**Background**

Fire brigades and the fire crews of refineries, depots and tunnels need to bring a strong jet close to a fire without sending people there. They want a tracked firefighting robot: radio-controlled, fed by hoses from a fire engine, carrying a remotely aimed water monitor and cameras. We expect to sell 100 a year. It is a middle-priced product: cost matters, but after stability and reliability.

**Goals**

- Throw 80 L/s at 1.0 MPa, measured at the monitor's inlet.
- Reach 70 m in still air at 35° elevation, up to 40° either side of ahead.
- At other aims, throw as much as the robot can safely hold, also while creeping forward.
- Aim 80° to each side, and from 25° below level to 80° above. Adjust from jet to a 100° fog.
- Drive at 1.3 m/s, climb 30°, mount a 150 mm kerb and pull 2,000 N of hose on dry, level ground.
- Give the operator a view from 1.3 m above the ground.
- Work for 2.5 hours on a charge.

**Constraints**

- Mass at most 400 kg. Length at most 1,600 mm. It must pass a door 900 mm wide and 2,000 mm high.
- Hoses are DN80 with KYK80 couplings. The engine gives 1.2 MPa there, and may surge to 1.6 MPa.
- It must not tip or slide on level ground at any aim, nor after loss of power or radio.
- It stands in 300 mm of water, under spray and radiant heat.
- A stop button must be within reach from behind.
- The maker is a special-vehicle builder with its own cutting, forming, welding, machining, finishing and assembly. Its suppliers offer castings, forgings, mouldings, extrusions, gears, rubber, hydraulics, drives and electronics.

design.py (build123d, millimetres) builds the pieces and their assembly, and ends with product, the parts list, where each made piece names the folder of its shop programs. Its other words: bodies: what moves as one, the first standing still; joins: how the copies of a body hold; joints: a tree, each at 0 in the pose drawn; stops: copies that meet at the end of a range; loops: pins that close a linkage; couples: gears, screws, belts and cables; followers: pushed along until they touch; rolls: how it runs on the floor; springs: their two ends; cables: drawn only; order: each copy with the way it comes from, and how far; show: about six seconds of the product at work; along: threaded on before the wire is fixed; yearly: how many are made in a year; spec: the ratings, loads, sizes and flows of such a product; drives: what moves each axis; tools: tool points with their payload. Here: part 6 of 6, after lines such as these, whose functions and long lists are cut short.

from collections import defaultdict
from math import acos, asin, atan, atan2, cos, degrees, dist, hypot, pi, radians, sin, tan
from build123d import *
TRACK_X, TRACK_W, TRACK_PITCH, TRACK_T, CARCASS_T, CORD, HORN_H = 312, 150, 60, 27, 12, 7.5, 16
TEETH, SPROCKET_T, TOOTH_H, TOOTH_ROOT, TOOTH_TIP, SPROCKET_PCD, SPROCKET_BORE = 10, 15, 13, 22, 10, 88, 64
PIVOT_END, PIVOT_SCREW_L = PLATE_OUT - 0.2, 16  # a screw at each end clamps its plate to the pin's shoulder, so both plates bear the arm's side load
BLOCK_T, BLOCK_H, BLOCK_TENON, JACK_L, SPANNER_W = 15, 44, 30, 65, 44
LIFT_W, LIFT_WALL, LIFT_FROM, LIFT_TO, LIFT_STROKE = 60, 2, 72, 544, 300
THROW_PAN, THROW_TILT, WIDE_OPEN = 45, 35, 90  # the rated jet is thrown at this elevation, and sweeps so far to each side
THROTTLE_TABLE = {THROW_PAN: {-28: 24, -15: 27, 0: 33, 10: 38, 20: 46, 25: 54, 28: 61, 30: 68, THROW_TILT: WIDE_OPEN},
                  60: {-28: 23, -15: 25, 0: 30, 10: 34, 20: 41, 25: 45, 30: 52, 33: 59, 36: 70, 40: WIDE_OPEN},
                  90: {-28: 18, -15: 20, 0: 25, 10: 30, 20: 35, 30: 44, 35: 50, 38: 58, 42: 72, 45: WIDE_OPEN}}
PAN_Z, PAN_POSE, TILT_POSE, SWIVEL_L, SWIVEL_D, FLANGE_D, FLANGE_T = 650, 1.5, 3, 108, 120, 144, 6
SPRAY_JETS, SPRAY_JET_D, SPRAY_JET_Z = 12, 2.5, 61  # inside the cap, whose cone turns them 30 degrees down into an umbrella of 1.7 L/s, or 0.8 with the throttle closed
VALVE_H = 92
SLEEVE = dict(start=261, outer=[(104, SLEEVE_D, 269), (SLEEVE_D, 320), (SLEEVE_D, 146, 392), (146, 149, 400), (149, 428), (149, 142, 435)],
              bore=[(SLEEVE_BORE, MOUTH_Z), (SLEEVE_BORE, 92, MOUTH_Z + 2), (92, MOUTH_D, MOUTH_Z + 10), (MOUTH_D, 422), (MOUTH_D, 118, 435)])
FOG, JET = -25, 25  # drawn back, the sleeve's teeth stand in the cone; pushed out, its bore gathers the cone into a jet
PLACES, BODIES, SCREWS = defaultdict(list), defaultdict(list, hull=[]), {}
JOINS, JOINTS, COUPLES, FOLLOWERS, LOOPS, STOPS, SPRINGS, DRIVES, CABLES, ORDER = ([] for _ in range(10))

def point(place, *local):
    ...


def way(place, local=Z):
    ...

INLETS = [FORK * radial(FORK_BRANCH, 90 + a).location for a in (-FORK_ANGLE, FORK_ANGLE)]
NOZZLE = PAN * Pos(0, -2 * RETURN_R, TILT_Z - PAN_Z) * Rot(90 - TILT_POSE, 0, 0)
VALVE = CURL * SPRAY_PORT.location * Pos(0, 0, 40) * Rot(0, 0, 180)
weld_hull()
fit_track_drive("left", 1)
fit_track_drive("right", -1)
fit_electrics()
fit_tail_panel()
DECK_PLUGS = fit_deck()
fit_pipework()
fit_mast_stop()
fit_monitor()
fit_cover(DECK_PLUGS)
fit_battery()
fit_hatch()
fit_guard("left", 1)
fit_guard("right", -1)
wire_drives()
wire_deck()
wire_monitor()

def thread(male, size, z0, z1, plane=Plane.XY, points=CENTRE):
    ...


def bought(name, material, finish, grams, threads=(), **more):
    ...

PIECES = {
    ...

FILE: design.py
    "Pivot screw": bought("wafer-head socket screw M8 x 16, head 18 x 1.6, with locking patch", "stainless steel", "stainless steel", 9, thread(True, 8, 0, -PIVOT_SCREW_L)),
    "Tension bolt": bought("hexagon bolt M10 x 65 with a nylon locking strip along its thread", "stainless steel", "stainless steel", 51, thread(True, 10, 0, -JACK_L)),
    "Lug pin": bought("centre-grooved pin 8 x 24, ISO 8742", "steel", "steel", 9.5),
    "Lock nut M8": {"bought": "ISO7040 M8"},
    "Lock nut M10": {"bought": "ISO7040 M10"},
    "Dowel 4x12": {"bought": "ISO2338 4x12", "finish": "stainless steel"},
    "Clinch nut M6": {"bought": "CLINCH M6"},
    "Guard pad": {"bought": "FOOT 16x3"},
    "Bearing 6204 outer": {"bought": "BEARING 6204"},
    "Bearing 6204 inner": {"bought": "BEARING 6204"},
    "Bearing 6004 outer": {"bought": "BEARING 6004"},
    "Bearing 6004 inner": {"bought": "BEARING 6004"},
    "Bearing F6804 outer": bought("flanged ball bearing F6804-2RS, 20 x 32 x 7", "bearing steel", "steel", 13),
    "Bearing F6804 inner": bought("flanged ball bearing F6804-2RS, 20 x 32 x 7", "bearing steel", "steel", 7),
    "Bearing 7202 outer": bought("angular contact ball bearing 7202-B-2RS, 15 x 35 x 11", "bearing steel", "steel", 29),
    "Bearing 7202 inner": bought("angular contact ball bearing 7202-B-2RS, 15 x 35 x 11", "bearing steel", "steel", 17),
    "Bearing 6208 outer": bought("ball bearing 6208-2RS, 40 x 80 x 18", "bearing steel", "steel", 250),
    "Bearing 6208 inner": bought("ball bearing 6208-2RS, 40 x 80 x 18", "bearing steel", "steel", 120),
    "Bearing 6916 outer": bought("ball bearing 6916-2RS, 80 x 110 x 16, static 24 kN", "bearing steel", "ground steel", 240),
    "Bearing 6916 inner": bought("ball bearing 6916-2RS, 80 x 110 x 16, static 24 kN", "bearing steel", "ground steel", 150),
    "Arm bush": bought("flanged composite bush 16 x 18 x 17", "steel and PTFE", "bronze", 8),
    "Shaft seal": bought("rotary shaft seal 55 x 72 x 8, type AS, nbr", "rubber NBR", "black rubber", 22),
    "Worm seal": bought("lip seal DIN 3760 12 x 22 x 7, NBR, stainless spring", "rubber NBR", "black rubber", 4),
    "O-ring 42x2": {"bought": "ORING 42x2"},
    "O-ring 72x2": {"bought": "ORING 72x2"},
    "O-ring 87x2": {"bought": "ORING 87x2"},
    "O-ring 90x2": {"bought": "ORING 90x2"},
    "O-ring 77x3": {"bought": "ORING 77x3"},
    "Circlip": bought("shaft circlip DIN 471 80 x 2.5", "spring steel", "blackened steel", 28, flexible=True),
    "Bore circlip": bought("internal circlip DIN 472 80 x 2.5", "spring steel", "blackened steel", 22, flexible=True),
    "Key 6x6": bought("parallel key DIN6885 A 6 x 6 x 20, steel C45", "steel C45", "steel", 5),
    "Key 10x8": bought("parallel key DIN6885 A 10 x 8 x 45, steel C45", "steel C45", "steel", 27),
    "Key 12x8": bought("parallel key DIN6885 A 12 x 8 x 45, steel C45", "steel C45", "steel", 32),
    **{name: {"bought": f"{standard} M{d}x{length}", "finish": "stainless steel"} for name, (standard, d, length) in SCREWS.items()},
}

product = {
    "name": "Tracked firefighting robot",
    "yearly": 100,
    "pieces": PIECES,
    "bodies": dict(BODIES),
    "joins": JOINS,
    "joints": JOINTS,
    "stops": STOPS,
    "loops": LOOPS,
    "couples": COUPLES,
    "followers": FOLLOWERS,
    "springs": SPRINGS,
    "drives": DRIVES,
    "rolls": {"along": [0, -1, 0], "wheels": []},  # it runs on its tracks, so no wheel touches the floor
    "tools": [{"on": "Pattern sleeve-1", "at": point(NOZZLE, 0, 0, SLEEVE["outer"][-1][-1]), "payload_kg": 0}],
    "cables": CABLES,
    "order": ORDER,
    "show": [
        {"move": {"roll": TEETH * TRACK_PITCH, "left sprocket": 360, "right sprocket": 360}, "seconds": 1.5},
        {"move": {"mast lift": LIFT_STROKE, "camera pan": 120, "camera tilt": 45, "throttle": THROTTLE_TABLE[THROW_PAN][0]}, "light": True, "seconds": 1},
        {"move": {"monitor tilt": THROW_TILT - TILT_POSE, "monitor pan": THROW_PAN - PAN_POSE, "pattern sleeve": JET, "camera pan": 50, "camera tilt": 20}, "seconds": 0.9},
        {"move": {"throttle": WIDE_OPEN}, "seconds": 0.3},
        {"move": {"monitor pan": -THROW_PAN - PAN_POSE, "camera pan": -60}, "seconds": 1.2},
        {"move": {"monitor tilt": 60, "pattern sleeve": FOG}, "seconds": 0.6},
        {"move": {"throttle": THROTTLE_TABLE[THROW_PAN][0]}, "seconds": 0.3},
        {"move": {"monitor tilt": 0, "monitor pan": 0, "pattern sleeve": 0, "throttle": 0, "mast lift": 0, "camera pan": 0, "camera tilt": 0}, "seconds": 1}],
    "spec": {"grams": 350000, "volts": 48, "run_hours": 2.5, "loads": [{"in": "Main pipe-1", "bar": 16}, {"on": "Nozzle barrel-1", "newtons": 3600, "way": list(-way(NOZZLE))}],  # the jet's recoil
             "flows": [*[{"of": "water", "bar": 10, "in": point(inlet, 20, 0, 150), "out": point(NOZZLE, 28, 0, 390), "open": {"throttle": 90}} for inlet in INLETS],
                       {"of": "water", "bar": 10, "in": point(INLETS[0], 20, 0, 150), "out": point(VALVE, 0, 0, VALVE_H + SPRAY_JET_Z), "open": {"throttle": 0}}]},
}
